I visited a builder of driverless factory vehicles who sells to assembly plants. Their work moves on trolleys through aisles too tight to turn in. He wants a low lifting carrier that drives under a trolley, raises it on a flat table and travels in any direction without turning its body. He would build 100 a year.

- **Trolleys:** up to 1,000 kg, with flat undersides 225 to 240 mm above the floor and 750 mm clear between the legs. The load's centre lies up to 600 mm above the table and 50 mm to the side.
- **Lift:** 60 mm in at most 8 s. The load stays up if power fails, and travels raised.
- **Length:** at most 1,650 mm.
- **Travel:** 1 m/s on level indoor concrete that is not quite flat. Ramps of up to 6% are taken straight, at 0.7 m/s, fully laden.
- **Shift:** 8 hours. His charging stations exist: 48 V, two sprung brushes 110 mm apart and 33 mm above the floor, each with a face 20 wide and 10 high. Docking may be 20 mm off sideways and 3 mm in height.
- **People** walk in the same aisles. It must stop for them whichever way it travels, and be started and stopped by hand at either end. ISO 3691-4 applies.
- **Abuse:** somebody will step on it. 800 N on any top surface must do no lasting damage.
- **Breakdown:** a dead vehicle must be towed clear on a level floor.
- **Service:** the plants have 300 kg workshop hoists and no pits, so work is done from above.

Cost matters, but reliability comes first: a mid-priced industrial product.

The builder is a sheet-metal and machining shop. A hundred a year will not pay for press tools or large moulds, and two fitters assemble each vehicle.

# The design

## What the trolley asks

I allow 230 kg for the vehicle, so it weighs 1,230 kg laden, or 12.1 kN.

- **Ramp:** 12,070 N × 0.06 = 724 N, plus about 180 N of rolling resistance at 1.5%.
- **Lift:** the load and a deck of about 50 kg make 10.3 kN.
- **Heeling:** I plan stops at 1 m/s². Sideways, with the table up, the load's centre is 868 mm high: 1,000 × 1 × 0.868 + 9,810 × 0.05 + 30 for the vehicle = 1,390 N m. If power fails, brakes of 50 N m at each wheel would stop it at (2 × 50 N m / 62.5 mm + 180 N) / 1,230 kg = 1.45 m/s², which makes 1,790 N m. That is under 1% short of lifting the casters, and a lighter trolley, which stops harder, would lift them. So each wheel's brake gives 30 N m: 1.2 N m at the motor, times 25. The full load then stops at 0.93 m/s² and heels with 1,320 N m. With 200 kg, about the worst load, the brakes stop it at (2 × 30 N m / 62.5 mm + 63 N) / 430 kg = 2.38 m/s². That makes 200 × 2.38 × 0.868 + 1,962 × 0.05 + 30 × 2.38 = 580 N m, where (8,100 − 7,850 × 100 / 146) N × 223 mm = 610 N m lift the casters: too close to go untested. The hub gearbox's loss also helps the brakes: 30 / 0.92 = 32.6 N m turns 1,320 and 580 N m into 1,380 and 620, so 200 kg lifts the casters. Before release the brakes must drop to 1 N m at the motor, which makes 540 N m, holds 800 N and stops in 1.2 m down the ramp, for which the scanners' fields must then be lengthened. At 1.2 N m the brakes hold the ramp with 960 N against 724. A stop without power on the way down takes 0.7 m, where the stronger brakes would need 0.3, and the scanners' fields allow for it.

The top lies at 208 mm, 17 under the lowest trolley. Raised, it reaches 268 and lifts the highest trolley 28 mm.

## Three choices that set the layout

| Question | Chosen | Rejected |
|---|---|---|
| Any direction | Two steered drive wheels on the centre line, four casters | Four powered roller wheels: four motors as well, and 3 kN on small rollers at each |
| Grip | Rocking bogies | Sprung drive wheels: the empty vehicle weighs 2,260 N. With 30% left on the casters, the springs can press with 1,580 N. At a grip of 0.5 that pulls 790 N; the ramp needs 905 |
| Lift | Four screws on one chain | Scissors: 600 mm arms folded into 60 mm need about 10.3 / 0.1 = 103 kN, and fill the battery's place |

## Bogies that load the drive wheel

At each end a 20 mm beam rocks on two pins. The drive wheel stands 100 mm inboard of them and the caster swivels 46 outboard, so the wheel takes 46/146 = 32% of the load on the pins. The casters' 22 mm trail moves this between 24/124 = 19% and 68/168 = 40%. With the drive's own weight that is about 1.3 to 2.5 kN per wheel at a steady speed on the level.

At a ramp's foot the bogie tilts 3.4° and the frame 0.4°, so it must rock a little over 3°. Stops stand at 3.3°.

The casters carry about 8.1 kN. Running sideways, the leading ones touch the floor 223 mm from the centre line, so all stay down up to 1,800 N m. The worst caster then sees 2.2 + 1.8 = 4.0 kN, against a rating of 500 kg.

A pin carries up to 4.7 kN, half at each end: 2,350 N × 14.5 mm / 168 mm³ = 203 MPa. Hardened 42CrMo4 bears that, and gives the bushes a hard ground surface.

## Motors against loads

| Axis | Needed | Available |
|---|---|---|
| Two wheels, ramp | 905 N | 2 × 1.27 N m × 25 × 0.92 / 62.5 mm = 935 N |
| Two wheels, 1 m/s | 180 N | 2 × 23.5 N m / 62.5 mm = 750 N |
| Steering | 0.7 × 2,530 N × 12.5 mm = 22 N m to scrub the tyre round; I allow 40 | 0.48 N m × 160 × 0.85 = 65 N m |
| Lift | 10.3 kN | 2.39 N m × 25 × 0.85 × 0.35 × 2π / 5 mm = 22 kN |

The hub gearbox has its own wheel bearings, rated 4 kN, so no motor shaft carries weight. Each fork hangs on a crossed roller bearing under a 12 mm plate, which reaches inboard from four posts on the beam. At the first row of posts the plate sees 2,530 N × 123 mm / 4,030 mm³ = 77 MPa.

The wheel motor's cables rise through the steering bearing and lie in a flat spiral above the gear. It allows 200° each way; the steering stops at 137°.

## Sixty millimetres, kept level

The Tr24 × 5 screws stand at 716 × 436 mm. A thrust bearing takes each screw's load, and two radial bearings take the chain's pull. The lead angle is 4.2°, so the screws hold by friction, and the motor has a brake as well.

Four 20 mm posts in polymer bushes take side loads. A stop on the way down a ramp puts about 420 N on each, at most 108 mm above its upper bush: 58 MPa.

Screws and posts jam unless they are parallel. Their eight seats in the frame, and the eight under the deck, are therefore milled after welding, each set in one set-up.

## A frame that hardly bends

The screws stand only 82 mm inboard of the pins, so half the load bends the frame with 5.2 kN × 82 mm = 430 N m. Two 6 mm webs, 173 high, see about 7 MPa. Their height comes from the layout, not from strength.

| Pieces | Material | Process and what it asks |
|---|---|---|
| Base, webs, lugs, beams, deck plate, hatch | S355 | Laser-cut flat; seats and fits machined afterwards |
| Skirts, bands, waist walls, cover carriers | S235 | Laser and press brake; straight folds |
| End covers | ABS | Vacuum-formed on a cheap mould; draft and rounded edges |
| Sockets, caps, cable tray and drum | PA12 | Powder printing, no tools |
| Screw housings, drive posts, stop discs | 11SMnPb30 | Turned |
| Lift columns, guide housings | 6061-T6 | Turned |
| Steering gear, pinion | C45, 42CrMo4 | Hobbed |
| Tyres | TPU | Moulded onto C45 rings in a small mould |

Motors, gearboxes, bearings, lead screws, chain, casters, battery and controls are bought.

## People, power and cables

Two laser scanners stand at opposite corners and look out through a slot 98 to 140 mm above the floor. Between them they cover all sides, except behind a carried trolley's legs; those shadows must be worked out for each trolley. A safety PLC chooses their fields by wheel speed and steering angle. Each end has start, reset, mode and stop controls.

The 48 V, 50 Ah battery lies in the middle. Two copper plates, 70 × 20, face rearward at the stations' brush height, and stay dead until the vehicle is docked. The 48 V leads run along one side and most signals along the other, on bridges over the bogies.

For towing, a separate small pack opens the wheel brakes while somebody holds a switch on a 3 m lead, which plugs in at the rear. A key on the body would have to be held low on the moving vehicle.

Dead wheels keep their heading, so each end and side has an M16 thread in the scanners' slot, for a removable eye with its rope. The thread runs through the wall and a 5 mm plate welded behind it. Its middle lies 18 mm above the slot's ledge, so the eye is made at most 34 mm wide: a common M16 lifting eye is wider and could not be screwed in.

- **Pull:** swivelling the casters may take two thirds of the tyres' grip, so 2 × 2,530 N × 0.5 × 2/3 + 180 N = 1,870 N.
- **Eye:** pulled at 45°, 40 mm out from the wall, its thread sees 1,320 N × 40 mm / 244 mm³ = 217 MPa, which class 8.8 bears.
- **End wall:** it is 4 mm thick and held 24 mm above the eye. Over some 100 mm of its width it sees 1,870 N × 24 mm / 267 mm³ = 168 MPa. A pull at 45° adds 1,320 N × 40 mm = 53 N m of twist, not yet worked out; it may ask a larger plate.

## Built and serviced from above

1. Weld frame and deck, mill the seats, ream the pivots, tap the towing threads and coat.
2. Fit skirts, scanners and panels, then screws, guides, gearmotor and chain. A sliding idler tensions the chain.
3. Pin in the beams, screw in the casters, and lower each finished drive onto its posts.
4. Fit electrics, battery and harness, then deck, hatch, pads and end covers.

The hatch opens on the battery. Four M10 threads under the rubber pads take eye bolts for the hoist.

## Check against the brief

| Target | Verdict |
|---|---|
| Under 225 mm, between legs 750 apart | Met: 208 high, 676 wide |
| Length 1,650 mm | Met: 1,474 over the keys |
| 1,000 kg, off centre | Met by calculation with the full load: 1,390 of 1,800 N m in a planned stop, and 1,380 if power fails. Missed with 200 kg, which makes 620 of 610 N m, until the brakes are weakened. A sideways stop without power is then to be tested with trolleys from 200 kg upwards |
| 60 mm in 8 s, held without power | Met: 6 s at 10 mm/s; self-locking screws and brake |
| 1 m/s on the level, in any direction | Met by calculation: 750 N of pull against 180; both drive wheels steer 135° each way |
| 6% ramp at 0.7 m/s | To be tested: 3% spare pull, and the nose clears the foot by 18 − 264 × 0.06 = 2 mm, which tyre wear can use up, so its lower edge must be raised |
| Uneven floor | To be tested; the bogies follow dips lengthwise, but a twisted floor has to flex the frame |
| 8-hour shift | Missed if it drives laden throughout: 80% of 2.4 kWh allows 240 W on average, but the 24 V rail's 134 W and 180 W at the wheels make 314. He must say how long it drives and charges; it may need a larger battery. Then to be tested |
| Charging stations | For him to confirm: met if the brushes stand more than 8 mm out of the station, since the selector's key reaches that far beyond the plates; at the limits they stay on the plates' flat faces |
| Stopping for people, ISO 3691-4 | To be tested and assessed |
| Controls at both ends | Met: start and stop buttons at each, 70 mm above the floor |
| 800 N on top | To be tested, also on the lamp and the screen, which may need guards |
| Towing when dead | To be tested: by calculation the eye bears the pull of 1,870 N, the walls aren't yet shown to at 45°, and the brakes are open only while the switch on its lead is held |
| 300 kg hoist, work from above | Mass met on the 230 kg estimate, to be weighed. Access partly missed: the casters come out downwards, and each lift screw is held by a bolt from below, so both need the vehicle hoisted. Four stands, 300 mm high and supplied to each plant, then carry the frame under its long webs, 200 mm either side of the middle, so that nobody reaches under a hanging vehicle. Will the plants accept that for these two jobs? |
| Mid-priced | Not costed |
| Reliability first | Not shown: the lives of lift nuts, bearings and tyres are to be worked out |

These weak spots stay open:

- The deck's edge closes from 64 to 4 mm above the side rails as it comes down, so it descends only while the scanners' fields are clear. Whether that keeps hands out must be assessed; the edge may need a safety strip.
- Swivelling the casters from rest may take about two thirds of the tyres' grip. If the tyres slip in laden trials, other casters are needed.
- Beside their supports, the end covers may sink about 10 mm under a foot. If that marks them, the supports must reach further.
- A floor that twists the frame loads the welds at the noses, whose fatigue must be calculated before release.

The towing eye with its rope, the held switch with its lead and the stands are supplied loose, so the model doesn't show them. The stands must be there before the first service.

design.py (build123d, millimetres) builds the pieces and their assembly, and ends with product, the parts list, where each made piece names the folder of its shop programs. Its other words: bodies: what moves as one, the first standing still; joins: how the copies of a body hold; joints: a tree, each at 0 in the pose drawn; stops: copies that meet at the end of a range; couples: gears, screws, belts and cables; rolls: how it runs on the floor; cables: drawn only; order: each copy with the way it comes from, and how far; show: about six seconds of the product at work; along: threaded on before the wire is fixed; carries: the load of its use; yearly: how many are made in a year; spec: the ratings, loads, sizes and flows of such a product; drives: what moves each axis; tools: tool points with their payload. Part 1 of 5:

FILE: design.py
"""Low-profile omnidirectional lifting AGV: two rocking bogies, each with a steer-drive unit and two casters, and a four-screw lifting deck.

The vehicle repeats itself when turned half round about z, so most pieces are drawn for the +x end or the +y side.
"""

import functools
import math

from build123d import *


# Body
HALF_L, HALF_W = 728, 338
SEAM_X, SEAM = 528, 1  # where sides and ends meet, and the gap between skin pieces
SKIRT_Z, LEDGE_Z, BAND_Z, BAND_TOP = 18, 98, 140, 183  # the scanners look out between ledge and band
WAIST_X, WAIST_Y, WAIST_CUT = 665, 270, 135  # the slot's back wall, its corners cut at 45 degrees
WAIST_SEAM = 3.2  # the upright seam at each of its front corners is as narrow as the laser cuts it

# Frame
BASE_Z, BASE_T, BASE_X, SEAT_SUNK, SEAT_PLAY = 20, 8, 410, 2, 0.1  # the lift's eight seats are milled in one set-up of the welded frame
BASE_TOP = BASE_Z + BASE_T
SEAT_Z = BASE_TOP - SEAT_SUNK
WEB_T, WEB_TOP, WEB_X, WEB_STEP, WEB_KNEE = 6, 193, 527, 95, (450, 55)  # the casters swing under the long web's ends; the cut slants between this x and z
INSIDE_Y = WAIST_Y - WEB_T
CROSS_X, CHAIN_WAY = 149, (96, 83)  # the cross web is cut away for the chain, from this y outward and up to this z
SHELF_X = CROSS_X + WEB_T
SHELF_W, SHELF_TOP, SHELF_NOTCH = 73, 127, (25, 120, 230)  # the inner beam is the harness's shelf; keys reach the idlers through its notches
BULKHEAD_X, BULKHEAD_Y, BULKHEAD_STEP, SHOULDER_Y = 552, 165, 96, 125  # cut back below the step, where the casters swing
KEY_SLOTS, KEY_SLOT_H, KEY_HOLE = ((64, 134, 82), (84, 134, 42)), 20, 12  # from y, to y, z: a straight driver reaches the nose's screws through these
GUSSET_Y, GUSSET_T, FLOOR_TRIM = 186, 10, 11
WAIST_T, WAIST_R = 4, 4
WAIST_INSIDE = WAIST_X + WAIST_Y - WAIST_CUT - WAIST_T * math.sqrt(2)  # x + y on a cut corner's inner face
WAIST_WINDOW, WAIST_HOLE, WAIST_HOLE_Z = (156, 46), 30, 62
WAIST_NOTCH = ((45, 58), (72, 82))  # for the casters: two corners, by their distance from the cut corner's middle and their height
NOSE_GUSSET_LAP, NOSE_GUSSET_TOE, NOSE_GUSSET_Z = 8, 14, (131, 105)  # on the long web, square to it, and the heights of their middles
CARRIER_T, CARRIER_X, TAB_W, TAB_TOP = 4, 535, 30, 173
RAIL_T, RAIL_L, RAIL_Y = 3, 1040, 315
TOW_D, TOW_Z, TOW_PLATE = 16, 116, (70, 26, 5)  # in the slot at each end and side, an M16 thread through wall and plate takes the towing eye

# Skirts and bands
SKIRT_T, SKIRT_LIP, CORNER_R, CORNER_TOP_T = 3, 29, 55, 4
SKIRT_LIP_X = 420  # the inner lip ends short of the casters
SKIRT_SEAM = ((SEAM_X, 70), (623, 40))  # the slanted part of the seam, x and z
BAND_T, BAND_LIP = 2, 27
SKIRT_SCREWS, SKIRT_SCREW_Z = (-390, -230, 0, 230, 390), 80
BAND_SCREWS, BAND_SCREW_Z = (-470, -240, 0, 240, 470), 169
WINDOW_Y, WINDOW_Z, WINDOW = 170, 72, (40, 32, 4)
DISPLAY_WINDOW, DISPLAY_Z = (44, 36), 68
LUG, LUG_T, LUG_SPAN = 20, 6, 112

# Controls
PANEL_HALF, PANEL_X, PANEL_SILL = 111, 708, 42
PLATE, PLATE_T, PLATE_Z = (198, 41), 2, 70
BUTTON_PITCH, BUTTON_HOLE = 42, 22.3  # IEC 60947-5-1 hole
BUTTON_Y = [BUTTON_PITCH * (k - 1.5) for k in range(4)]
PANEL_T, PANEL_KNEE, SWITCH_PLATE_W, KEY_OUT = 2, 47, 48, 27
CHEEK_Y = PANEL_HALF - SEAM / 2 - SKIRT_T  # the recess's side faces
ISOLATOR, ISOLATOR_TOP, ISOLATOR_STUD = (68, 66, 44), 19, (14, 10, 20)  # its body, that far above its spindle; its two booted studs' diameter, length and pitch

# End covers
COVER_X, COVER_TOP, COVER_T, COVER_CUT, COVER_CUT_R = SEAM_X + SEAM, 199, 2.5, 45, 40
COVER_EDGE, COVER_DRAFT = 5, 1.5
COVER_Z, SHEET_PLAY = BAND_Z + SEAM / 2, 0.5  # the formed sheet's thickness varies by this
COLLAR, GLUE = 1, 0.1  # sockets and wells are glued by a collar into routed openings
SLOPE, FRONT_CREASE, CORNER_CREASE = 15, 650, 577  # the creases' distances from the vehicle's centre
SOCKET_X, SOCKET_Z, POCKET, SOCKET = 552, 162, (30, 21, 2), (34, 27, 11)
SOCKET_WINDOW = (POCKET[0] + 2 * (COLLAR + GLUE), POCKET[1] + 2 * (COLLAR + GLUE), POCKET[2] + COLLAR + GLUE)
SOCKET_HOLE = 8  # round a sleeve that takes the screw's force off the plastic
CAP_D, CAP_SUNK, CAP_WELL, CAP_BARB = 18, 2.5, 8, 0.5
LAMP_AT, LAMP_WELL, LAMP_Z = (622, -287), 82, 156
ANTENNA_AT, ANTENNA_WELL, ANTENNA_Z = (683, -228), 72, 166
WELL_T, WELL_SCREWS, WELL_RIM = 3, 40, 0.9
SPOT_D, SPOT_T = 9, 1.9  # the free side of the formed sheet is spot-faced under the screen's nuts
SCREEN_AT, SCREEN, SCREEN_CUT, SCREEN_STUDS = (641, 255), (93, 123), (74, 102, 4), (82, 110)
SUPPORT_T, SUPPORT_X, SUPPORT_Y, SUPPORT_TAB, SUPPORT_TAB_Y = 3, (547.5, 698.5), (245, 165), 20, 90  # a foot on a cover is borne by this; back and front leg

# Scanners
SCANNER_AT, SCANNER_R, SCANNER_HOLE, SCANNER_Z = (664, 274), 50, 106, (24, 93, 134)
SCANNER_BACK = (sum(SCANNER_AT) - (WAIST_X + WAIST_Y - WAIST_CUT)) / math.sqrt(2)  # from its axis to the waist
BRACKET, BRACKET_PLATE, BRACKET_LEG, BRACKET_HOLE = (80, 56), 10, 12, 24
SCANNER_SCREWS, BRACKET_SCREWS, BRACKET_THREAD, BRACKET_DEEP = (40, 36), (68, 34), 15, SCANNER_BACK - SCANNER_R

# Deck
DECK, DECK_Z, DECK_T = (1054, 640), 200, 5
MARK_D, MARK_X, MARK_Y = 2, 512, 297  # four small holes mark the vehicle's centre lines
HATCH, LEDGE_T, LEDGE_W = (520, 404), 8, 30  # the hatch's long edges lie under the pads, on ledges
HATCH_SLIT = (304, 1)  # its end seams are that much wider over this length
HATCH_SCREWS, HATCH_SCREW_Y, HATCH_JACK_X = (-200, 0, 200), 192, 100  # two M8 threads take screws that raise it and serve as handles
PAD, PAD_T = (1000, 96), 3
PEG_X, PEG_D = 460, 24  # pegs locate the pads, which lift off to bare the deck's screws
RIB_T, RIB_H, RIB_X, APRON_H = 6, 28, 525, 58  # aprons and end ribs close the gap under the raised deck
COLUMN_PAD, COLUMN_PAD_X, COLUMN_PAD_T, COLUMN_PAD_HOLE = (160, 68), 324, 12, 7
PAD_SEATS, PAD_BORE = (64, 24), 26  # the seats of column and post are milled in one set-up of the welded deck
EYE_X, GREASE_HOLE = 311, 12  # under the pads: M10 threads for four eye bolts, and a way for grease into each column

# Lift
STROKE, OVERRUN, LEAD, SCREW_D, JOURNAL = 60, 1, 5, 24, 17  # the hard stops lie OVERRUN beyond each end of the stroke
LIFT_X, LIFT_Y, GUIDE_X = 358, 218, 274
BEARING_Z, BEARING_W, THRUST_Z, THRUST_H, SHIM = 26, 10, 41, 9, 1.5  # a 6003, a 51103, and between two shims a second 6003, which takes the chain's pull
UPPER_BEARING_Z = THRUST_Z + THRUST_H + SHIM
SCREW_FOOT, SCREW_COLLAR, SCREW_TOP = 25.5, 88, 196  # the end washer stays 0.5 clear of the lower bearing
HOUSING_D, HOUSING_BODY, HOUSING_SPIGOT, HOUSING_NECK, HOUSING_PCD, FLANGE_T = 68, 44, 44, 20, 56, 10
SPIGOT_L, BEARING_SEAT, CLIP_GROOVE, CLIP_SLOT = 5, 34.98, 37, 1.6  # N7 for bearing 6003; DIN 472
FLOATING_SEAT = 35.02  # H7 for the upper 6003, which is pressed onto its screw and slides into the housing with it
NUT_Z, NUT_FLANGE, NUT_D, NUT_L = 103, 62, 36, 34
COLUMN_D, COLUMN_PCD, COLUMN_THREAD, COLUMN_TOP = NUT_FLANGE, 47, 18, DECK_Z - COLUMN_PAD_T + SEAT_SUNK
GUIDE_D, GUIDE_FLANGE, GUIDE_PCD, GUIDE_TOP = 40, 66, 54, 156
POST_D, POST_PLAY, POST_BUSH, WIPER_H, DISC_D, DISC_T, DISC_SUNK = 20, 0.12, (26, 20), 4, 29, 8, 5  # the bushes' bores are D11 once pressed in
GUIDE_ROOM, DISC_Z = DISC_T + STROKE + 2 * OVERRUN, SEAT_Z + OVERRUN
CHAIN_Z, CHAIN_PITCH, CHAIN_ROLLER, SPROCKET_TEETH, CHAIN_LINKS = 66, 9.525, 6.35, 19, 362  # ISO 606 06B-1
SPROCKET_R = CHAIN_PITCH / 2 / math.sin(math.pi / SPROCKET_TEETH)
IDLER_X, IDLER_Y, IDLER_INNER_Y, STUD_D = 166, 160, 130, 22  # the cross runs lie between the battery and the cross webs; one idler stands further in, beside the pinion's
TENSION_Y, TENSION_SLOT, T_NUT = -147, 30, (9.7, 15, 12, 6)  # the slot takes up more than two pitches; DIN 508 for a 10 mm slot
TENSION_FOOT, DRAW_Z, DRAW_ROD, DRAW_LUG, DRAW_LUG_Y = (32, 26), 44, 70, (34, 8, 23), -190
SLIDERS, SLIDER_D, SLIDER_H, SLIDER_SUNK = [(120, -247), (-120, -247), (120, 247), (137, 0), (-137, 0)], 18, 32.4, 9  # the chain's long runs lie on these
PINION_AT, PINION_IDLERS = (-106, 190), 120
MOUNT_W, MOUNT_T, MOUNT_R, MOUNT_TOP, MOUNT_SCREWS, MOUNT_SCREW_Z = 76, 6, 8, 89, 50, 41
LIFT_RATIO, SWITCH_X, SWITCH_Z = 25, 325, 148

# Bogies. Each rocks on two pins, with its drive inboard of them and its casters outboard, so the drive wheel's load grows with the payload.
PIVOT_X, PIVOT_Z, ROCK = 440, 110, 3.3  # degrees each way; the crest or foot of a 6% ramp asks 3.1
BEAM_T, BEAM_X, BEAM_Y, BEAM_RELIEF = 20, (448, 514), 260, (150, 3)  # the wheel's brake swings through the relief in its underside
BEAM_Z, BEAM_TOP = PIVOT_Z - BEAM_T / 2, PIVOT_Z + BEAM_T / 2
PIN_D, PIN_PLAY, PIN_SUNK, PIVOT_BUSH = 12, 0.03, 10, (14, 12, 20, 1)  # the bush's seat, length, flange and wall
SIDE_GAP, END_PLAY = 3, 0.2  # the gap at each face of a knuckle takes the welded frame's scatter; at the two lugs it is shimmed down to the play
PIVOT_LUG_T, PIVOT_CHEEK_T, PIVOT_NOSE, KNUCKLE_NOSE, PIVOT_LUG_FOOT = 10, 15, 11, 12, 72
KNUCKLE_Y = (GUSSET_Y + PIVOT_LUG_T + SIDE_GAP + PIVOT_BUSH[3], INSIDE_Y - PIVOT_CHEEK_T - SIDE_GAP - PIVOT_BUSH[3])
KEEPER_AT = (PIVOT_X - 9, PIVOT_Z - 11.5)  # this screw's washer laps over the pin's end
DRIVE_POSTS, DRIVE_POSTS_X, DRIVE_POST_D, DRIVE_POST_SEAT = (36, 170), 481, 30, (16, 3)
TAIL, TAIL_STEP, TAIL_SLOT = (187, 20), 50, (26, 20)  # the sprung plate's tail lands on a step of the cross web, and rises against the head of a stop
BOGIE_STOP_X, BOGIE_STOP_D, BOGIE_STOP_HEAD = 178, 14, (36, 6)

# Steer-drive units
DRIVE_X, WELL_R, STEER_RANGE = 340, 182, 135
WHEEL_D, WHEEL_W, RING_D, DRUM_D, DRUM_FLANGE, WHEEL_PCD, WHEEL_RATIO = 125, 50, 110, 76, 100, 89, 25
AXLE_Z, TYRE_CROWN, WHEEL_SUNK, DRUM_SUNK, HUB_SUNK = WHEEL_D / 2, 0.4, 7.5, 10, 3
LEG_Y, LEG_T, LEG_W, HUB_PCD = 32, 15, 96, 80
HEAD_Z, HEAD_T, HEAD_SUNK, LUG_W, LUG_R = 127, 10, 5.5, 16, 104
HEAD_SLOT, HEAD_FLOOR = (22, 36, 73), 2  # the cable way's width, and from where to where it is open; over the tyre it has a floor
RISER_L, HUB_GAP = 40, 0.5  # the cables rise through a slot in the two pilots, which face each other in the bearing's bore
DOWEL_D, DOWEL_L, DOWEL_DEEP, FORK_DOWEL_PCD, GEAR_DOWEL_PCD = 6.01, 20, 11, 38, 63  # ISO 8734 m6; two lock the fork to the hub, and two the hub to the gear
DOWEL_TIGHT, DOWEL_SLIP = 5.98, 6.03  # stock dowel reamers
DOWEL_SLOT, GEAR_DOWEL_ANGLE = (7, 6.05), 45  # the gear is centred by its bore alone, and takes its dowels in radial slots
SLEW, SLEW_Z, SLEW_PCD, SLEW_SEAT, SLEW_PILOT = (55, 120, 15), 139, (65, 105), 76, 4  # bolted crossed roller bearing
SPRUNG_Z, SPRUNG_T, SPRUNG_HOLE, TOOLING_HOLES = 152, 12, 92, (150, 90)
SPRUNG_TOP, SLEW_SUNK = SPRUNG_Z + SPRUNG_T, SLEW_Z + SLEW[2] - SPRUNG_Z
MODULE, GEAR_TEETH, PINION_TEETH, ENCODER_TEETH, BACKLASH, STEER_RATIO = 2, 88, 22, 44, 0.12, 40
GEAR_Z, GEAR_W, GEAR_SUNK, GEAR_SEAT, GEAR_BORE = 165, 10, 5, 50, 44
GEAR_TOP = GEAR_Z + GEAR_W
PINION_BORE, PINION_KEYWAY = 14, (5, 9.3)  # H7, DIN 6885
ENCODER_FACE, ENCODER_HUB, ENCODER_SHAFT, ENCODER_KEYWAY, ENCODER_ANGLE = 8, (22, 18), 10, (3, 6.4), 60  # H7, DIN 6885
STEER_Y, ENCODER_R = -MODULE * (GEAR_TEETH + PINION_TEETH) / 2, MODULE * (GEAR_TEETH + ENCODER_TEETH) / 2
STEER_PILOT, STEER_PCD, STEER_BOX_L, ENCODER_PILOT, ENCODER_PCD = 40, 52, 84, 20, 28
STOP_D, STOP_L, STOP_HEAD, STOP_R, STOP_ANGLE, SWITCH_R = 12, 36, (15, 2.5), 100, 145, 100  # the fork's lug meets a pin at 137 degrees
LIFT_SWITCH_L, STEERING_SWITCH_L = 30, 22

# Cable loops. The wheel motor's two cables lie side by side in a spiral of 2.3 turns, 970 mm long, like a clock's spring.
# Wound tight on the drum they make 2.9 turns, and pressed against the tray's rim 1.8: 200 degrees each way, of which steering takes 137.
LOOP_R, LOOP_DRUM_R, LOOP_TRAY_T, LOOP_H, LOOP_W = 98, 35.5, 2, 7.5, 14  # LOOP_W: the width of the pair
LOOP_TRAY_Z = GEAR_TOP + 1
LOOP_FLOOR = LOOP_TRAY_Z + LOOP_TRAY_T
LOOP_LIP, LOOP_LEGS, LOOP_LEG_D, LOOP_EXIT = (8, 1.5), (214, 4, 20), 10, 62
LOOP_RISE, LOOP_BEND = -14, (20, 10.5)  # where the pair rises through the bearing; the centre of its turn from there onto the drum
LOOP_ROOF, LOOP_ROOF_D, LOOP_DRUM_SCREWS = 2.5, 96, (60, 2, 135)

# Motors and gearboxes
SERVO = {60: (50, 70, 14, 30, 5), 80: (70, 90, 19, 35, 6)}  # frame: pilot, bolt circle, shaft, shaft length, screw and key
SERVO_FLANGE, PLUG_AT, PLUG = 7, 24, (26, 12, 18)
TRACTION_L, STEERING_L, LIFT_MOTOR_L, LIFT_MOTOR_CAP = 86, 48, 148, (50, 25)  # the lift motor's encoder cap lies in a saddle of the cross web
ANGLE_BOX, ANGLE_STAGE, ANGLE_NECK = 80, 45, 126  # the lift gearbox's bevel cube and its planetary stage; from its output axis to the motor's face
BRAKE_D, BRAKE_L, BRAKE_PCD, BRAKE_SLEEVE, BRAKE_HOLE = 76, 37, 66, 7, 4.3
BRAKE_FLANGE, BRAKE_DISC, BRAKE_PLATE, BRAKE_GAP = 5, 5.5, 4, 0.15
BRAKE_BORE, BRAKE_KEYWAY, BRAKE_HUB, BRAKE_LUG = 10, (3, 6.4), (18, 14), (8, 10)  # H7, DIN 6885; it is screwed to three lugs of the motor's rear shield

# Casters
CASTER_X, CASTER_Y, CASTER_D, CASTER_TRAIL = 486, 245, 75, 22  # they stand as far out as the beam reaches
CASTER_RACE, CASTER_HEX, CASTER_STEM = (72, 81, 88), 30, (16, 30)  # the swivel's diameter, and from what z to what z

# Electrics
BATTERY, BATTERY_SCREWS, BATTERY_NOTCH, BATTERY_STEP = (250, 266, 165), (228, 244), 22, (38, 73)  # its plugs lie on the step, under the hatch
DRIVER_X, DRIVER_Y, DRIVER, DRIVER_SCREWS = [-112 + 34 * k for k in range(5)], -188, (30, 70, 82), 82
BUS_BAR, BUS_BAR_SUNK = (160, 12, 7), 3
CONTACTOR_X, CONTACTOR_SCREWS, CONTACTOR_D, CONTACTOR_H = (64, 108), 56, 42, 66
PRECHARGE_AT, PRECHARGE = (78, 90), (56, 28, 30)  # x and z on the long web, which cools its resistor
SHELF_BOX_AT, SHELF_BOX, SHELF_BOX_SCREWS = (184, 57), (40, 50, 42), 70
PACK, PACK_OUTLET = (60, 50, 64), (22, 58)  # twenty AAA cells stand in it, four by five, under their charger
CHARGER_W, CHARGER_TOP, CHARGER_SCREWS, CHARGER_SCREW_Z = 150, 46, 50, 38
CONTACT, CONTACT_Y, CONTACT_PROUD = (70, 20, 4), 55, 1  # a station's brush of 20 x 10 lands on its plate from 25 aside and 5 up or down
CHARGER_SOCKETS, CHARGER_SOCKET_Z = (30, 42), 53
TRAY_X, TRAY, TRAY_T, TRAY_SCREWS = 609, (92, 270), 5, (80, 256)
TRAY_TOP = BASE_Z + WEB_T + TRAY_T
BOARD, BOARD_T, BOARD_Y, BOARD_HOLES, STANDOFF, STANDOFF_D = (84, 72), 1.6, -84, (60, 64), 12, 4.2
MAIN_BOX_AT, MAIN_BOX, SMALL_BOX_AT, SMALL_BOX = (-10, 12), (60, 90, 85), (-4, 93), (56, 40, 70)
SOCKET_H, LEAD_HOLE, LEAD_HOLE_D = 5, (235, SWITCH_Z), 12
BRIDGE_X, BRIDGE_Y, BRIDGE_T, BRIDGE_NOTCH, BRIDGE_TAB = 211, (143, 185), 2, (385, 124, 18), 14  # the harness crosses each bogie on two bridges
LANE_Z = SHELF_TOP + 6.5  # the height at which it runs
TIE_X, TIE_H, TIE_BAND = (300, 455), 10, (4.8, 1.3)
POST, POST_TOP, POST_ARCH, POST_TIE_W, POST_Y, POST_X = 30, 179, 10, 15, (-60, -169), 195  # the motors' cables are tied, one over another, to three posts
FUSE_AT, FUSE, FUSE_SCREWS = (86, -145), (34, 12, 66), 48
DRIVER_SOCKETS = {"motor": (-7, 27), "encoder": (7, 27), "bus in": (-7, 15), "bus out": (7, 15), "release in": (-7, 3), "release out": (7, 3), "plus": (0, -10), "minus": (0, -26)}
MAIN_SOCKETS, SMALL_SOCKETS = [(x, y) for x in (-15, 15) for y in (-36, -18, 0, 18, 36)], [(x, y) for y in (-9, 9) for x in (-15, 0, 15)]
SHELF_BOX_SOCKETS, PRECHARGE_SOCKETS = (-10, 10), (-14, 0, 14)
BATTERY_SOCKETS = {"plus": 95, "minus": 75, "data": 55, "charge minus": -75, "charge plus": -95}
BOARD_SOCKETS = {"screen": (-18, -28), "left limit": (-4, -28), "right limit": (8, -28), "lamp": (20, -28), "outlet": (36, -15), "encoder": (36, 3), "start": (36, 21),
                 "unit": (-17, 28), "scanner": (-3, 28), "lift up": (8, 28), "lift down": (20, 28), "trunk": (-36, -12), "supply": (-36, 8)}

# Screws: coarse pitch, clearance hole, socket; head diameter of ISO 4762 and ISO 7380
PITCH = {3: 0.5, 4: 0.7, 5: 0.8, 6: 1, 8: 1.25, 10: 1.5, 16: 2}
CLEAR = {3: 3.4, 4: 4.5, 5: 5.5, 6: 6.6, 8: 9, 10: 11}
KEY = {3: 2.5, 4: 3, 5: 4, 6: 5, 8: 6, 10: 8}
CAP_HEAD = {3: 5.5, 4: 7, 5: 8.5, 6: 10, 8: 13, 10: 16}
BUTTON_HEAD = {3: 5.7, 4: 7.6, 5: 9.5, 6: 10.5, 8: 14}
COUNTERBORE = {4: 8, 5: 10, 6: 11, 8: 15}
COUNTERSINK = {5: 11.2}  # ISO 10642
CLINCH = {4: (5.4, 7.9, 2), 6: (8.7, 11, 4)}  # hole, body, height

UP, DOWN = (Align.CENTER, Align.CENTER, Align.MIN), (Align.CENTER, Align.CENTER, Align.MAX)
CUT = Mode.SUBTRACT


# ---------------------------------------------------------------- Patterns and features

def ring(pcd, count, start=0):
    """Points on a bolt circle."""
    return [(pcd / 2 * math.cos(a), pcd / 2 * math.sin(a)) for a in (math.radians(start + 360 * k / count) for k in range(count))]


def four(dx, dy, at=(0, 0)):
    """The corners of a rectangle."""
    return [(at[0] + sx * dx / 2, at[1] + sy * dy / 2) for sx, sy in ((1, 1), (1, -1), (-1, -1), (-1, 1))]


def either_side(radius, angle):
    """Two points, that far round from +y each way."""
    return [(s * radius * math.sin(math.radians(angle)), radius * math.cos(math.radians(angle))) for s in (1, -1)]


def mirrored(half):
    """A closed outline from its half at +y."""
    return [*half, *[(x, -y) for x, y in reversed(half) if y]]


def facing(origin, axis):
    """A place whose z points along the axis, with its y upright if the axis is level."""
    return Location(Plane(origin, x_dir=Vector(0, 0, 1).cross(Vector(axis)) if not axis[2] else (1, 0, 0), z_dir=axis))


def facet(turn, crease):
    """The plane of a cover facet, from the middle of its crease; x runs downhill."""
    return Rot(0, 0, turn) * Pos(crease, 0, COVER_TOP) * Rot(0, SLOPE, 0)


def holes(d, points):
    with Locations(*points):
        Circle(d / 2, mode=CUT)


def disc(d, z0, z1, mode=Mode.ADD):
    with Locations((0, 0, (z0 + z1) / 2)):
        Cylinder(d / 2, abs(z1 - z0), mode=mode)


def block(x0, x1, y0, y1, z0, z1, mode=Mode.ADD):
    with Locations(((x0 + x1) / 2, (y0 + y1) / 2, (z0 + z1) / 2)):
        Box(abs(x1 - x0), abs(y1 - y0), abs(z1 - z0), mode=mode)


def drilled(d, depth, places):
    with Locations(*places):
        Cylinder(d / 2, depth, align=DOWN, mode=CUT)


def tapped(d, depth, places):
    """Blind threads, with three pitches of tap drill under them."""
    drilled(d, depth, places)
    drilled(round(d - PITCH[d] + 0.01, 1), depth + 3 * PITCH[d], places)


def reamed(d, depth, places):
    """Blind fits, with a little of the drilled hole under them."""
    drilled(d, depth, places)
    drilled(round(d - 0.2, 1), depth + 0.6, places)


def level(points, z, way=1):
    """Places at one height that face up, or down."""
    return [facing((x, y, z), (0, 0, way)) for x, y in points]


def rims(part, *circles):
    """The circular edges of given diameter and height, round the z axis."""
    return [e for e in part.edges().filter_by(GeomType.CIRCLE) for d, z in circles if abs(2 * e.radius - d) < 1e-3 and (e.arc_center - Vector(0, 0, z)).length < 1e-3]


def folded(thickness, radius, *points):
    """The section of a folded sheet, from the corners of its middle line."""
    with BuildSketch(mode=Mode.PRIVATE) as section:
        with BuildLine():
            FilletPolyline(*points, radius=radius + thickness / 2)
        trace(line_width=thickness)
    return section.sketch


def spur(teeth):
    """An involute spur gear of 20 degrees, with a tooth on +x."""
    pitch_r, pressure = MODULE * teeth / 2, math.radians(20)
    base, root, tip = pitch_r * math.cos(pressure), pitch_r - 1.25 * MODULE, pitch_r + MODULE
    involute = lambda r: math.tan(a := math.acos(min(base / r, 1))) - a
    half = lambda r: (math.pi * MODULE / 2 - BACKLASH) / (2 * pitch_r) + involute(pitch_r) - involute(r)
    foot = max(base, root + 0.3 * MODULE)
    at = lambda r, a: (r * math.cos(a), r * math.sin(a))
    toe = half(foot) + 0.18 * MODULE / root
    with BuildLine(mode=Mode.PRIVATE) as tooth:
        for s in (-1, 1):
            Line(at(root, s * toe), at(foot, s * half(foot)))
            ThreePointArc(*[at(r, s * half(r)) for r in (foot, (foot + tip) / 2, tip)])
        ThreePointArc(at(tip, -half(tip)), at(tip, 0), at(tip, half(tip)))
        Line(at(root, toe), at(root, 2 * math.pi / teeth - toe))
    return Face(Wire([edge.rotate(Axis.Z, 360 * k / teeth) for k in range(teeth) for edge in tooth.edges()]))


def chain_wheels(tensioner_y):
    """The wheels in the chain's order: x, y, and +1 where it goes round anticlockwise."""
    return [(LIFT_X, LIFT_Y, 1), (PINION_AT[0] + PINION_IDLERS / 2, LIFT_Y, 1), (*PINION_AT, -1), (PINION_AT[0] - PINION_IDLERS / 2, LIFT_Y, 1),
            (-LIFT_X, LIFT_Y, 1), (-IDLER_X, IDLER_INNER_Y, -1), (-IDLER_X, -IDLER_Y, -1), (-LIFT_X, -LIFT_Y, 1),
            (LIFT_X, -LIFT_Y, 1), (IDLER_X, tensioner_y, -1), (IDLER_X, IDLER_Y, -1)]


def chain_wraps(wheels):
    """For each wheel: the bearing at which the chain meets it, the angle of wrap, and the free run that follows."""
    headings, runs = [], []
    for (x, y, s), (u, v, t) in zip(wheels, wheels[1:] + wheels[:1]):
        span, offset = math.hypot(u - x, v - y), (s - t) * SPROCKET_R
        headings.append(math.atan2(v - y, u - x) + math.asin(offset / span))
        runs.append(math.sqrt(span ** 2 - offset ** 2))
    return [(headings[k - 1] - s * math.pi / 2, (s * (headings[k] - headings[k - 1])) % (2 * math.pi), runs[k]) for k, (_, _, s) in enumerate(wheels)]


def tensioned():
    """Where the sliding idler stands when the chain is taut."""
    slack, tight = TENSION_Y + TENSION_SLOT / 2, TENSION_Y - TENSION_SLOT / 2
    for _ in range(40):
        y = (slack + tight) / 2
        links = sum(wrap * SPROCKET_TEETH / (2 * math.pi) + run / CHAIN_PITCH for _, wrap, run in chain_wraps(chain_wheels(y)))
        slack, tight = (y, tight) if links < CHAIN_LINKS else (slack, y)
    return y


def chain_layout():
    """Each wheel's place, turned so that a tooth gap takes a roller, and the rollers' centres."""
    wheels, places, rollers, done = chain_wheels(tensioned()), [], [], 0
    step = 2 * math.pi / SPROCKET_TEETH
    for (x, y, s), (meet, wrap, run) in zip(wheels, chain_wraps(wheels)):
        on = lambda a: Vector(x + SPROCKET_R * math.cos(a), y + SPROCKET_R * math.sin(a))
        places.append(Pos(x, y) * Rot(0, 0, math.degrees(meet + s * (len(rollers) - done) * step)))
        while len(rollers) < done + wrap / step:
            rollers.append(on(meet + s * (len(rollers) - done) * step))
        done, leave = done + wrap / step, meet + s * wrap
        while len(rollers) < min(done + run / CHAIN_PITCH, CHAIN_LINKS):
            rollers.append(on(leave) + Vector(-math.sin(leave), math.cos(leave)) * s * (len(rollers) - done) * CHAIN_PITCH)
        done += run / CHAIN_PITCH
    return places, rollers


WHEEL_PLACES, ROLLERS = chain_layout()
SCREW_PLACES = [WHEEL_PLACES[k] for k in (0, 8, 7, 4)]
IDLER_PLACES = [WHEEL_PLACES[k] for k in (1, 3, 5, 6, 10, 9)]  # the last one tensions
PINION_PLACE = WHEEL_PLACES[2]
LIFTS, GUIDES, CASTERS = four(2 * LIFT_X, 2 * LIFT_Y), four(2 * GUIDE_X, 2 * LIFT_Y), four(2 * CASTER_X, 2 * CASTER_Y)
IDLERS = [(at.position.X, at.position.Y) for at in IDLER_PLACES]
HOUSING_HOLES = [(x + u, y + v) for x, y in LIFTS for u, v in ring(HOUSING_PCD, 4, 45)]
GUIDE_HOLES = [(x + u, y + v) for x, y in GUIDES for u, v in ring(GUIDE_PCD, 4, 45)]
COLUMN_HOLES = [(x + u, y + v) for x, y in LIFTS for u, v in ring(COLUMN_PCD, 4, 45)]
PAD_COLUMN_HOLES, PAD_POST_HOLE = [(LIFT_X - COLUMN_PAD_X + u, v) for u, v in ring(COLUMN_PCD, 4, 45)], (GUIDE_X - COLUMN_PAD_X, 0)
PAD_COLUMN, PAD_EYE, EYES = (LIFT_X - COLUMN_PAD_X, 0), (EYE_X - COLUMN_PAD_X, 0), four(2 * EYE_X, 2 * LIFT_Y)
ENCODER_AT = ring(2 * ENCODER_R, 1, ENCODER_ANGLE)[0]
STEER_HOLES, ENCODER_HOLES = [(u, STEER_Y + v) for u, v in ring(STEER_PCD, 4, 45)], [(ENCODER_AT[0] + u, ENCODER_AT[1] + v) for u, v in ring(ENCODER_PCD, 3, 60)]
BOGIE_STOP_H = PIVOT_Z - SHELF_TOP + (SPRUNG_TOP - PIVOT_Z) / math.cos(math.radians(ROCK)) + (PIVOT_X - BOGIE_STOP_X + BOGIE_STOP_HEAD[0] / 2) * math.tan(math.radians(ROCK))
BEAM_POSTS, PLATE_POSTS = four(*DRIVE_POSTS, (DRIVE_POSTS_X, 0)), four(*DRIVE_POSTS, (DRIVE_POSTS_X - DRIVE_X, 0))
FORK_DOWELS, GEAR_DOWELS = ring(FORK_DOWEL_PCD, 2), ring(GEAR_DOWEL_PCD, 2, GEAR_DOWEL_ANGLE)
BRAKE_HOLES = ring(BRAKE_PCD, 3, 90)
HATCH_HOLES, HATCH_JACKS = [(x, s * HATCH_SCREW_Y) for s in (1, -1) for x in HATCH_SCREWS], [(s * HATCH_JACK_X, s * HATCH_SCREW_Y) for s in (1, -1)]
MARKS = ring(2 * MARK_X, 2) + ring(2 * MARK_Y, 2, 90)
LEDGE_Y = LIFT_Y - (COLUMN_PAD[1] - LEDGE_W) / 2
LEDGE_HOLES = [(x, HATCH_SCREW_Y - LEDGE_Y) for x in HATCH_SCREWS]
SUPPORT_TABS = [(x, s * SUPPORT_TAB_Y) for x in SUPPORT_X for s in (1, -1)]
CONTACTS = [facing((HALF_L + CONTACT_PROUD, s * CONTACT_Y, (BASE_Z + CHARGER_TOP) / 2), (1, 0, 0)) for s in (1, -1)]
PIVOT_OUTLINE = [(BASE_X, PIVOT_LUG_FOOT), (PIVOT_X + PIVOT_NOSE, BEAM_Z), (PIVOT_X + PIVOT_NOSE, SHELF_TOP), (BASE_X, SHELF_TOP)]
KNUCKLE_FACES = [facing((PIVOT_X, s * y, PIVOT_Z), (0, s * out, 0)) for s in (1, -1) for y, out in zip(KNUCKLE_Y, (-1, 1))]
DRIVER_HOLES = [(x, DRIVER_Y + s * DRIVER_SCREWS / 2) for x in DRIVER_X for s in (1, -1)]
CONTACTOR_HOLES = [(x, DRIVER_Y + s * CONTACTOR_SCREWS / 2) for x in CONTACTOR_X for s in (1, -1)]
FUSE_HOLES = [(FUSE_AT[0] + s * FUSE_SCREWS / 2, FUSE_AT[1]) for s in (1, -1)]
CHARGER_HOLES = [facing((WAIST_X, s * CHARGER_SCREWS / 2, CHARGER_SCREW_Z), (1, 0, 0)) for s in (1, -1)]
PRECHARGE_FEET = ring(PRECHARGE[0] + 12, 2)
PRECHARGE_HOLES = [(u - PRECHARGE_AT[0], PRECHARGE_AT[1]) for u, _ in PRECHARGE_FEET]  # as on the web at +y
SHELF_BOX_HOLES = [(SHELF_BOX_AT[0], s * SHELF_BOX_AT[1] + v) for s in (1, -1) for _, v in ring(SHELF_BOX_SCREWS, 2, 90)]
BRIDGE_HOLES = [(BRIDGE_X + BRIDGE_TAB / 2, BRIDGE_Y[1] + 9), (BASE_X - GUSSET_T / 2, (INSIDE_Y + GUSSET_Y) / 2)]  # in the inner beam and in the gusset
MOUNT_HOLES = [(PINION_AT[0] + s * MOUNT_SCREWS / 2, MOUNT_SCREW_Z) for s in (1, -1)]
SWITCH_HOLES = [(LIFT_X, SWITCH_Z), (SWITCH_X, SWITCH_Z)]
BOX_HOLES = [(MAIN_BOX_AT[0], MAIN_BOX_AT[1] + s * (MAIN_BOX[1] / 2 + 6)) for s in (1, -1)] + [(SMALL_BOX_AT[0] + s * (SMALL_BOX[0] / 2 + 6), SMALL_BOX_AT[1]) for s in (1, -1)]
DRIVER_TERMINALS = level([DRIVER_SOCKETS[pole] for pole in ("plus", "minus")], DRIVER[2] + SOCKET_H)
STANDOFFS = four(*BOARD_HOLES, (0, BOARD_Y))

# A cut corner of the waist, with x outward along the diagonal and the origin on the outer face
CORNERS = [Pos(SCANNER_AT[0], s * SCANNER_AT[1]) * Rot(0, 0, 45 * s) * Pos(-SCANNER_BACK, 0) for s in (1, -1)]
OUTWARD = (1, 0, 0)
LUG_Z = LEDGE_Z - CORNER_TOP_T - LUG / 2
LUG_PLACES = [corner * facing((0, s * LUG_SPAN / 2, LUG_Z), OUTWARD) for corner in CORNERS for s in (1, -1)]
LUG_PLACES += [facing((WAIST_X, s * (CHEEK_Y - LUG / 2), z), OUTWARD) for s in (1, -1) for z in (LUG_Z, BASE_TOP + LUG / 2)]
WAIST_HOLES = [corner * facing((0, 0, WAIST_HOLE_Z), OUTWARD) for corner in CORNERS]
BRACKET_PLACE = WAIST_HOLES[0]
# The cover's three sockets, on their back faces
SOCKET_INSET = (SOCKET_Z - BAND_Z) * math.tan(math.radians(COVER_DRAFT)) + COVER_T + SHEET_PLAY + SOCKET[2]
SOCKET_PLACES = [facing((HALF_L - SOCKET_INSET, 0, SOCKET_Z), OUTWARD), *[facing((SOCKET_X, s * (HALF_W - SOCKET_INSET), SOCKET_Z), (0, s, 0)) for s in (1, -1)]]
SCREEN_PLACE = facet(45, CORNER_CREASE) * Pos((sum(SCREEN_AT) / math.sqrt(2) - CORNER_CREASE) / math.cos(math.radians(SLOPE)), (SCREEN_AT[1] - SCREEN_AT[0]) / math.sqrt(2))
SCREEN_NUTS = [SCREEN_PLACE * Pos(*p, -SPOT_T) for p in four(*SCREEN_STUDS)]
DRAW_HOLE = facing((0, -TENSION_FOOT[0] / 2, DRAW_Z - BASE_TOP), (0, -1, 0))
ENCODER_SET_SCREW = facing((ENCODER_HUB[0] / 2, 0, (ENCODER_FACE + ENCODER_HUB[1]) / 2), OUTWARD)
ISOLATOR_STUDS = [facing((-ISOLATOR[0] / 2, WAIST_HOLE_Z - WINDOW_Z, -SKIRT_T - (ISOLATOR[2] + s * ISOLATOR_STUD[2]) / 2), (-1, 0, 0)) for s in (1, -1)]
WELLS = [(LAMP_AT, LAMP_WELL, LAMP_Z), (ANTENNA_AT, ANTENNA_WELL, ANTENNA_Z)]


# ---------------------------------------------------------------- Frame weldment

def make_base_plate():
    with BuildPart() as plate:
        with BuildSketch():
            Rectangle(2 * BASE_X, 2 * INSIDE_Y)
            holes(2 * WELL_R, [(DRIVE_X, 0), (-DRIVE_X, 0)])
            holes(HOUSING_SPIGOT + 1, LIFTS)
            holes(8, IDLERS[:-1])
            holes(6, HOUSING_HOLES + GUIDE_HOLES + four(*BATTERY_SCREWS))
            holes(5, CONTACTOR_HOLES + DRIVER_HOLES + FUSE_HOLES + SLIDERS)
            with Locations((IDLER_X, TENSION_Y)):
                RectangleRounded(10, TENSION_SLOT + T_NUT[1] + 2, 1, mode=CUT)
        extrude(amount=BASE_T)
        drilled(HOUSING_D + SEAT_PLAY, SEAT_SUNK, level(LIFTS, BASE_T))
        drilled(GUIDE_FLANGE + SEAT_PLAY, SEAT_SUNK, level(GUIDES, BASE_T))
    return plate.part


def make_long_web():
    with BuildPart() as web:
        with BuildSketch(Plane.XZ):
            half = [(BASE_X + 3, BASE_Z), (BASE_X + 3, WEB_KNEE[1]), (WEB_KNEE[0], WEB_STEP), (WEB_X, WEB_STEP), (WEB_X, WEB_TOP)]
            Polygon(*half, *[(-x, z) for x, z in reversed(half)], align=None)
            holes(CLEAR[6], [(x, SKIRT_SCREW_Z) for x in SKIRT_SCREWS] + [(x, BAND_SCREW_Z) for x in BAND_SCREWS])
            holes(6, MOUNT_HOLES)
            holes(4, PRECHARGE_HOLES)
            holes(8, SWITCH_HOLES)  # M8 x 1
            holes(LEAD_HOLE_D, [LEAD_HOLE])  # for the lift switches' leads
            holes(TOW_D, [(0, TOW_Z)])
        extrude(amount=WEB_T)
    return web.part


def make_cross_web():
    (way_y, way_z), rock = CHAIN_WAY, math.radians(ROCK)
    stop_z = PIVOT_Z + (SPRUNG_Z - PIVOT_Z) * math.cos(rock) - (PIVOT_X - DRIVE_X + TAIL[0]) * math.sin(rock)
    with BuildPart() as web:
        with BuildSketch(Plane.YZ):
            half = [(way_y, BASE_TOP), (way_y, way_z), (INSIDE_Y, way_z), (INSIDE_Y, SHELF_TOP), (TAIL_STEP / 2, SHELF_TOP), (TAIL_STEP / 2, stop_z)]
            Polygon(*half, *[(-y, z) for y, z in reversed(half)], align=None)
            holes(LIFT_MOTOR_CAP[0] + 6, [(PINION_AT[1], MOUNT_TOP + ANGLE_BOX / 2)])
        extrude(amount=WEB_T)
    return web.part


def make_inner_beam():
    deep, y0, y1 = SHELF_NOTCH
    with BuildPart() as beam:
        with BuildSketch():
            Polygon(*mirrored([(SHELF_X, y0), (SHELF_X + deep, y0), (SHELF_X + deep, y1), (SHELF_X, y1), (SHELF_X, INSIDE_Y), (SHELF_X + SHELF_W, INSIDE_Y)])[::-1], align=None)
            holes(4, SHELF_BOX_HOLES)
            holes(5, mirrored(BRIDGE_HOLES[:1]))
            holes(8, [(BOGIE_STOP_X, 0)])
        extrude(amount=WEB_T)
    return beam.part


def make_harness_post():
    """A tie goes through its arch and over its top."""
    with BuildPart() as post:
        with BuildSketch(Plane.XZ):
            Rectangle(POST, POST_TOP - SHELF_TOP, align=(Align.CENTER, Align.MIN))
            RectangleRounded(POST_ARCH, 2 * POST_ARCH, 2, mode=CUT)
        extrude(amount=WEB_T / 2, both=True)
    return post.part


def make_gusset():
    with BuildPart() as gusset:
        Box(GUSSET_T, INSIDE_Y - GUSSET_Y, SHELF_TOP - BASE_TOP, align=DOWN)
        tapped(5, 10, level([(0, 0)], 0))
    return gusset.part


def make_nose_gusset():
    """Two of them tie each end of a long web to the bulkhead, across the kink where the waist wall is welded on."""
    x = WEB_X - NOSE_GUSSET_LAP
    long, kink = BULKHEAD_X - x, WAIST_INSIDE - INSIDE_Y - x
    with BuildPart() as gusset:
        with BuildSketch():
            Polygon((0, 0), (0, -NOSE_GUSSET_TOE), (long, -NOSE_GUSSET_TOE - long), (long, kink - long), (kink, 0), align=None)
        extrude(amount=GUSSET_T / 2, both=True)
    return gusset.part


def make_pivot_lug():
    with BuildPart() as lug:
        with BuildSketch(Plane.XZ):
            Polygon(*PIVOT_OUTLINE, align=None)
            holes(PIN_D, [(PIVOT_X, PIVOT_Z)])  # H7
            holes(8, [KEEPER_AT])
        extrude(amount=PIVOT_LUG_T / 2, both=True)
    return lug.part


def pivot_cheek(side):
    with BuildPart() as cheek:
        with BuildSketch(Plane.XZ):
            Polygon(*PIVOT_OUTLINE, align=None)
        extrude(amount=PIVOT_CHEEK_T, dir=(0, side, 0))
        drilled(PIN_D, PIN_SUNK, [facing((PIVOT_X, 0, PIVOT_Z), (0, -side, 0))])  # H7
    return cheek.part


def make_left_pivot_cheek():
    return pivot_cheek(1)


def make_right_pivot_cheek():
    return pivot_cheek(-1)


def make_tensioner_lug():
    wide, thick, high = DRAW_LUG
    with BuildPart() as lug:
        with BuildSketch(Plane.XZ):
            Rectangle(wide, high, align=(Align.CENTER, Align.MIN))
            with Locations((0, high)):
                SlotCenterToCenter(2 * (BASE_TOP + high - DRAW_Z), CLEAR[8], rotation=90, mode=CUT)
        extrude(amount=thick)
    return lug.part


def make_bulkhead():
    wall_y = WAIST_INSIDE - BULKHEAD_X - WEB_T
    with BuildPart() as wall:
        with BuildSketch(Plane.YZ):
            half = [(BULKHEAD_Y, BASE_Z + WEB_T), (BULKHEAD_Y, BULKHEAD_STEP), (wall_y, BULKHEAD_STEP), (wall_y, SHELF_TOP),
                    (SHOULDER_Y, SHELF_TOP), (SHOULDER_Y, BAND_Z)]  # the harness passes over its shoulders
            Polygon(*half, *[(-y, z) for y, z in reversed(half)], align=None)
            for y0, y1, z in KEY_SLOTS:
                with Locations(*[(s * (y0 + y1) / 2, z) for s in (1, -1)]):
                    SlotOverall(y1 - y0, KEY_SLOT_H, mode=CUT)
            holes(KEY_HOLE, [(s * CHARGER_SCREWS / 2, CHARGER_SCREW_Z) for s in (1, -1)])
        extrude(amount=WEB_T)
    return wall.part


def end_bay(x0, inset):
    """The plan of the room inside a waist wall."""
    x1, reach = WAIST_X - WAIST_T - inset, WAIST_INSIDE - inset * math.sqrt(2)
    return mirrored([(x1, reach - x1), (x0, reach - x0)])


def make_end_floor():
    with BuildPart() as floor:
        with BuildSketch() as plan:
            Polygon(*end_bay(BULKHEAD_X, 0), align=None)
            fillet(plan.vertices().group_by(Axis.X)[-1], WAIST_R)
            with Locations(*[(BULKHEAD_X, s * (BULKHEAD_Y + WAIST_CUT / 2)) for s in (1, -1)]):
                Rectangle(2 * FLOOR_TRIM, WAIST_CUT, mode=CUT)  # clear of the casters
            with Locations((TRAY_X, 0)):
                RectangleRounded(TRAY[0] - 8, TRAY[1] - 30, 8, mode=CUT)
            holes(5, four(*TRAY_SCREWS, (TRAY_X, 0)))
        extrude(amount=WEB_T)
    return floor.part

def make_waist_wall():
    x, reach, inset = WAIST_X - WAIST_T / 2, WAIST_INSIDE + WAIST_T / math.sqrt(2), WAIST_T / 2 / math.sqrt(2)
    end = (WAIST_X - WAIST_CUT - inset, WAIST_Y - inset)
    section = folded(WAIST_T, WAIST_R, (end[0], -end[1]), (x, x - reach), (x, reach - x), end)
    with BuildPart() as wall:
        with BuildSketch(Plane.XY.offset(BASE_Z)):
            add(section)
        extrude(amount=BAND_Z - BASE_Z)
        with BuildSketch(Plane.YZ.offset(WAIST_X)):
            with Locations((0, PLATE_Z)):
                RectangleRounded(*WAIST_WINDOW, 5)
        extrude(amount=-WAIST_T, mode=CUT)
        drilled(CLEAR[6], WAIST_T, LUG_PLACES + [BRACKET_PLACE * Pos(p) for p in four(*BRACKET_SCREWS)])
        drilled(WAIST_HOLE, WAIST_T, WAIST_HOLES)
        drilled(CLEAR[5], WAIST_T, CHARGER_HOLES)
        drilled(TOW_D, WAIST_T, [facing((WAIST_X, 0, TOW_Z), OUTWARD)])
        (near, knee), (far, top) = WAIST_NOTCH
        for s, corner in zip((1, -1), CORNERS):
            with BuildSketch(Plane(corner * facing((0, 0, 0), OUTWARD))):
                Polygon(*[(s * u, z) for u, z in ((near, BASE_Z), (WAIST_CUT, BASE_Z), (WAIST_CUT, top), (far, top), (near, knee))][::s], align=None)
            extrude(amount=-WAIST_T, mode=CUT)
        for s in (1, -1):  # the seams are slits along the middle of the folds
            axis = (x - WAIST_R - WAIST_T / 2, s * (reach - x - (WAIST_R + WAIST_T / 2) * math.tan(math.radians(22.5))), 0)
            arc = math.degrees(WAIST_SEAM / (WAIST_R + WAIST_T / 2))
            with BuildSketch(Plane(Pos(axis) * Rot(0, 0, 22.5 * s - arc / 2) * Rot(90, 0, 0))):
                with Locations((WAIST_R + WAIST_T / 2, LEDGE_Z)):
                    Rectangle(WAIST_T + 2, BAND_Z - LEDGE_Z - 2 * WAIST_T, align=(Align.CENTER, Align.MIN))
            revolve(axis=Axis(axis, (0, 0, 1)), revolution_arc=arc, mode=CUT)
    return wall.part


def make_cover_carrier():
    """Three tabs take the cover's screws. Those at the sides, and one more at each corner, reach up under its facets and bear a foot."""
    bend, cut, foot = 2 * CARRIER_T, COVER_CUT - 10, BAND_Z + CARRIER_T / 2 - SOCKET_Z
    x, y = HALF_L - SOCKET_INSET - bend, HALF_W - SOCKET_INSET - bend
    corners = [Pos(x - cut / 2, s * (y - cut / 2), SOCKET_Z) * Rot(0, 0, 45 * s) * facing((bend, 0, 0), OUTWARD) for s in (1, -1)]
    under = lambda out: COVER_TOP - (out - CORNER_CREASE) * math.tan(math.radians(SLOPE)) - (COVER_T + SHEET_PLAY) / math.cos(math.radians(SLOPE))
    slant = [(u, under((u + y + bend) / math.sqrt(2))) for u in (SOCKET_X - TAB_W, SOCKET_X + TAB_W)]
    tops = (SOCKET_PLACES[:1], TAB_TOP), (SOCKET_PLACES[1:], slant[0][1]), (corners, under((x + y - cut) / math.sqrt(2) + bend))
    tabs = [(at, folded(CARRIER_T, CARRIER_T, (-bend - 2, foot), (-CARRIER_T / 2, foot), (-CARRIER_T / 2, top - SOCKET_Z))) for places, top in tops for at in places]
    with BuildPart() as carrier:
        with BuildSketch(Plane.XY.offset(BAND_Z)):
            Polygon(*mirrored([(x, y - cut), (x - cut, y), (CARRIER_X, y)]), align=None)
            Polygon(*end_bay(BULKHEAD_X + WEB_T - 2, -2), align=None, mode=CUT)
            with Locations(*SUPPORT_TABS):
                Rectangle(SUPPORT_T + 1, SUPPORT_TAB + 1, mode=CUT)
        extrude(amount=CARRIER_T)
        for at, tab in tabs:
            with BuildSketch(Plane(at * Rot(0, -90, 0))):
                add(tab)
            extrude(amount=TAB_W / 2, both=True)
        with BuildSketch(Plane.XZ):
            Polygon(*slant, (slant[1][0], COVER_TOP), (slant[0][0], COVER_TOP), align=None)
        extrude(amount=HALF_W, both=True, mode=CUT)
        drilled(CLINCH[4][0], CARRIER_T, SOCKET_PLACES)
    return carrier.part


def make_top_rail():
    with BuildPart() as rail:
        Box(RAIL_L, RAIL_Y - INSIDE_Y - 3, RAIL_T, align=(Align.CENTER, Align.MAX, Align.MIN))
    return rail.part


def make_towing_plate():
    """It is welded behind a wall, and tapped together with it for the towing eye."""
    wide, high, thick = TOW_PLATE
    with BuildPart() as plate:
        with BuildSketch():
            Rectangle(wide, high)
            holes(TOW_D, [(0, 0)])
        extrude(amount=thick)
    return plate.part


# ---------------------------------------------------------------- Skirts, bands and button panels

def side_section(thickness, foot, top, lip):
    """Face, ledge and inner lip of a side skirt or band, in y and z."""
    half = thickness / 2
    return folded(thickness, thickness, (HALF_W - half, foot), (HALF_W - half, top - half), (WAIST_Y + half, top - half), (WAIST_Y + half, top - lip))


def seam_line(gap):
    """The seam between side skirt and corner, from the top down, in x and z."""
    (x0, z0), (x1, z1) = SKIRT_SEAM
    return [(x0 + gap, LEDGE_Z), (x0 + gap, z0 + gap), (x1 + gap, z1 + gap), (x1 + gap, SKIRT_Z)]


def make_side_skirt():
    section, half = side_section(SKIRT_T, SKIRT_Z, LEDGE_Z, SKIRT_LIP + SKIRT_T), seam_line(-SEAM / 2)
    with BuildPart() as skirt:
        with BuildSketch(Plane.YZ):
            add(section)
        extrude(amount=HALF_L, both=True)
        with BuildSketch(Plane.XZ):
            Polygon(*reversed(half), *[(-x, z) for x, z in half], align=None)
        extrude(amount=HALF_W, both=True, mode=Mode.INTERSECT)
        for s in (1, -1):  # beyond the lip and its relief the ledge stays flat
            block(s * SKIRT_LIP_X, s * HALF_L, WAIST_Y, WAIST_Y + 2.5 * SKIRT_T, SKIRT_Z, LEDGE_Z, CUT)
            block(s * (SKIRT_LIP_X + SKIRT_T), s * half[0][0], WAIST_Y, WAIST_Y + 2.5 * SKIRT_T, LEDGE_Z - SKIRT_T, LEDGE_Z)
        drilled(CLINCH[6][0], SKIRT_T, [facing((x, WAIST_Y, SKIRT_SCREW_Z), (0, -1, 0)) for x in SKIRT_SCREWS])
    return skirt.part


def make_side_band():
    section = side_section(BAND_T, BAND_Z, BAND_TOP, BAND_LIP)
    with BuildPart() as band:
        with BuildSketch(Plane.YZ):
            add(section)
        extrude(amount=SEAM_X, both=True)
        drilled(CLINCH[6][0], BAND_T, [facing((x, WAIST_Y, BAND_SCREW_Z), (0, -1, 0)) for x in BAND_SCREWS])
    return band.part


def corner_wall(side):
    x, y, top = HALF_L - SKIRT_T / 2, side * (HALF_W - SKIRT_T / 2), LEDGE_Z - CORNER_TOP_T
    section = folded(SKIRT_T, CORNER_R - SKIRT_T, (SEAM_X, y), (x, y), (x, side * (PANEL_HALF + SEAM / 2)))
    with BuildPart() as wall:
        with BuildSketch(Plane.XY.offset(SKIRT_Z)):
            add(section)
        extrude(amount=top - SKIRT_Z, dir=(0, 0, 1))
        with BuildSketch(Plane.XZ):
            Polygon(*reversed(seam_line(SEAM / 2)), (0, LEDGE_Z), (0, SKIRT_Z), align=None)
        extrude(amount=HALF_W, both=True, mode=CUT)
        with BuildSketch(Plane.YZ.offset(HALF_L)):
            with Locations((side * WINDOW_Y, WINDOW_Z)):
                RectangleRounded(*WINDOW)
        extrude(amount=-SKIRT_T, mode=CUT)
        if side > 0:  # the scanner's display shows through the bend
            with BuildSketch(Plane(Pos(HALF_L - CORNER_R, HALF_W - CORNER_R) * Rot(0, 0, 45 - math.degrees(DISPLAY_WINDOW[0] / CORNER_R / 2)) * Rot(90, 0, 0))):
                with Locations((CORNER_R, DISPLAY_Z)):
                    Rectangle(4 * SKIRT_T, DISPLAY_WINDOW[1])
            revolve(axis=Axis((HALF_L - CORNER_R, HALF_W - CORNER_R, 0), (0, 0, 1)), revolution_arc=math.degrees(DISPLAY_WINDOW[0] / CORNER_R), mode=CUT)
    return wall.part


def make_scanner_corner_wall():
    return corner_wall(1)
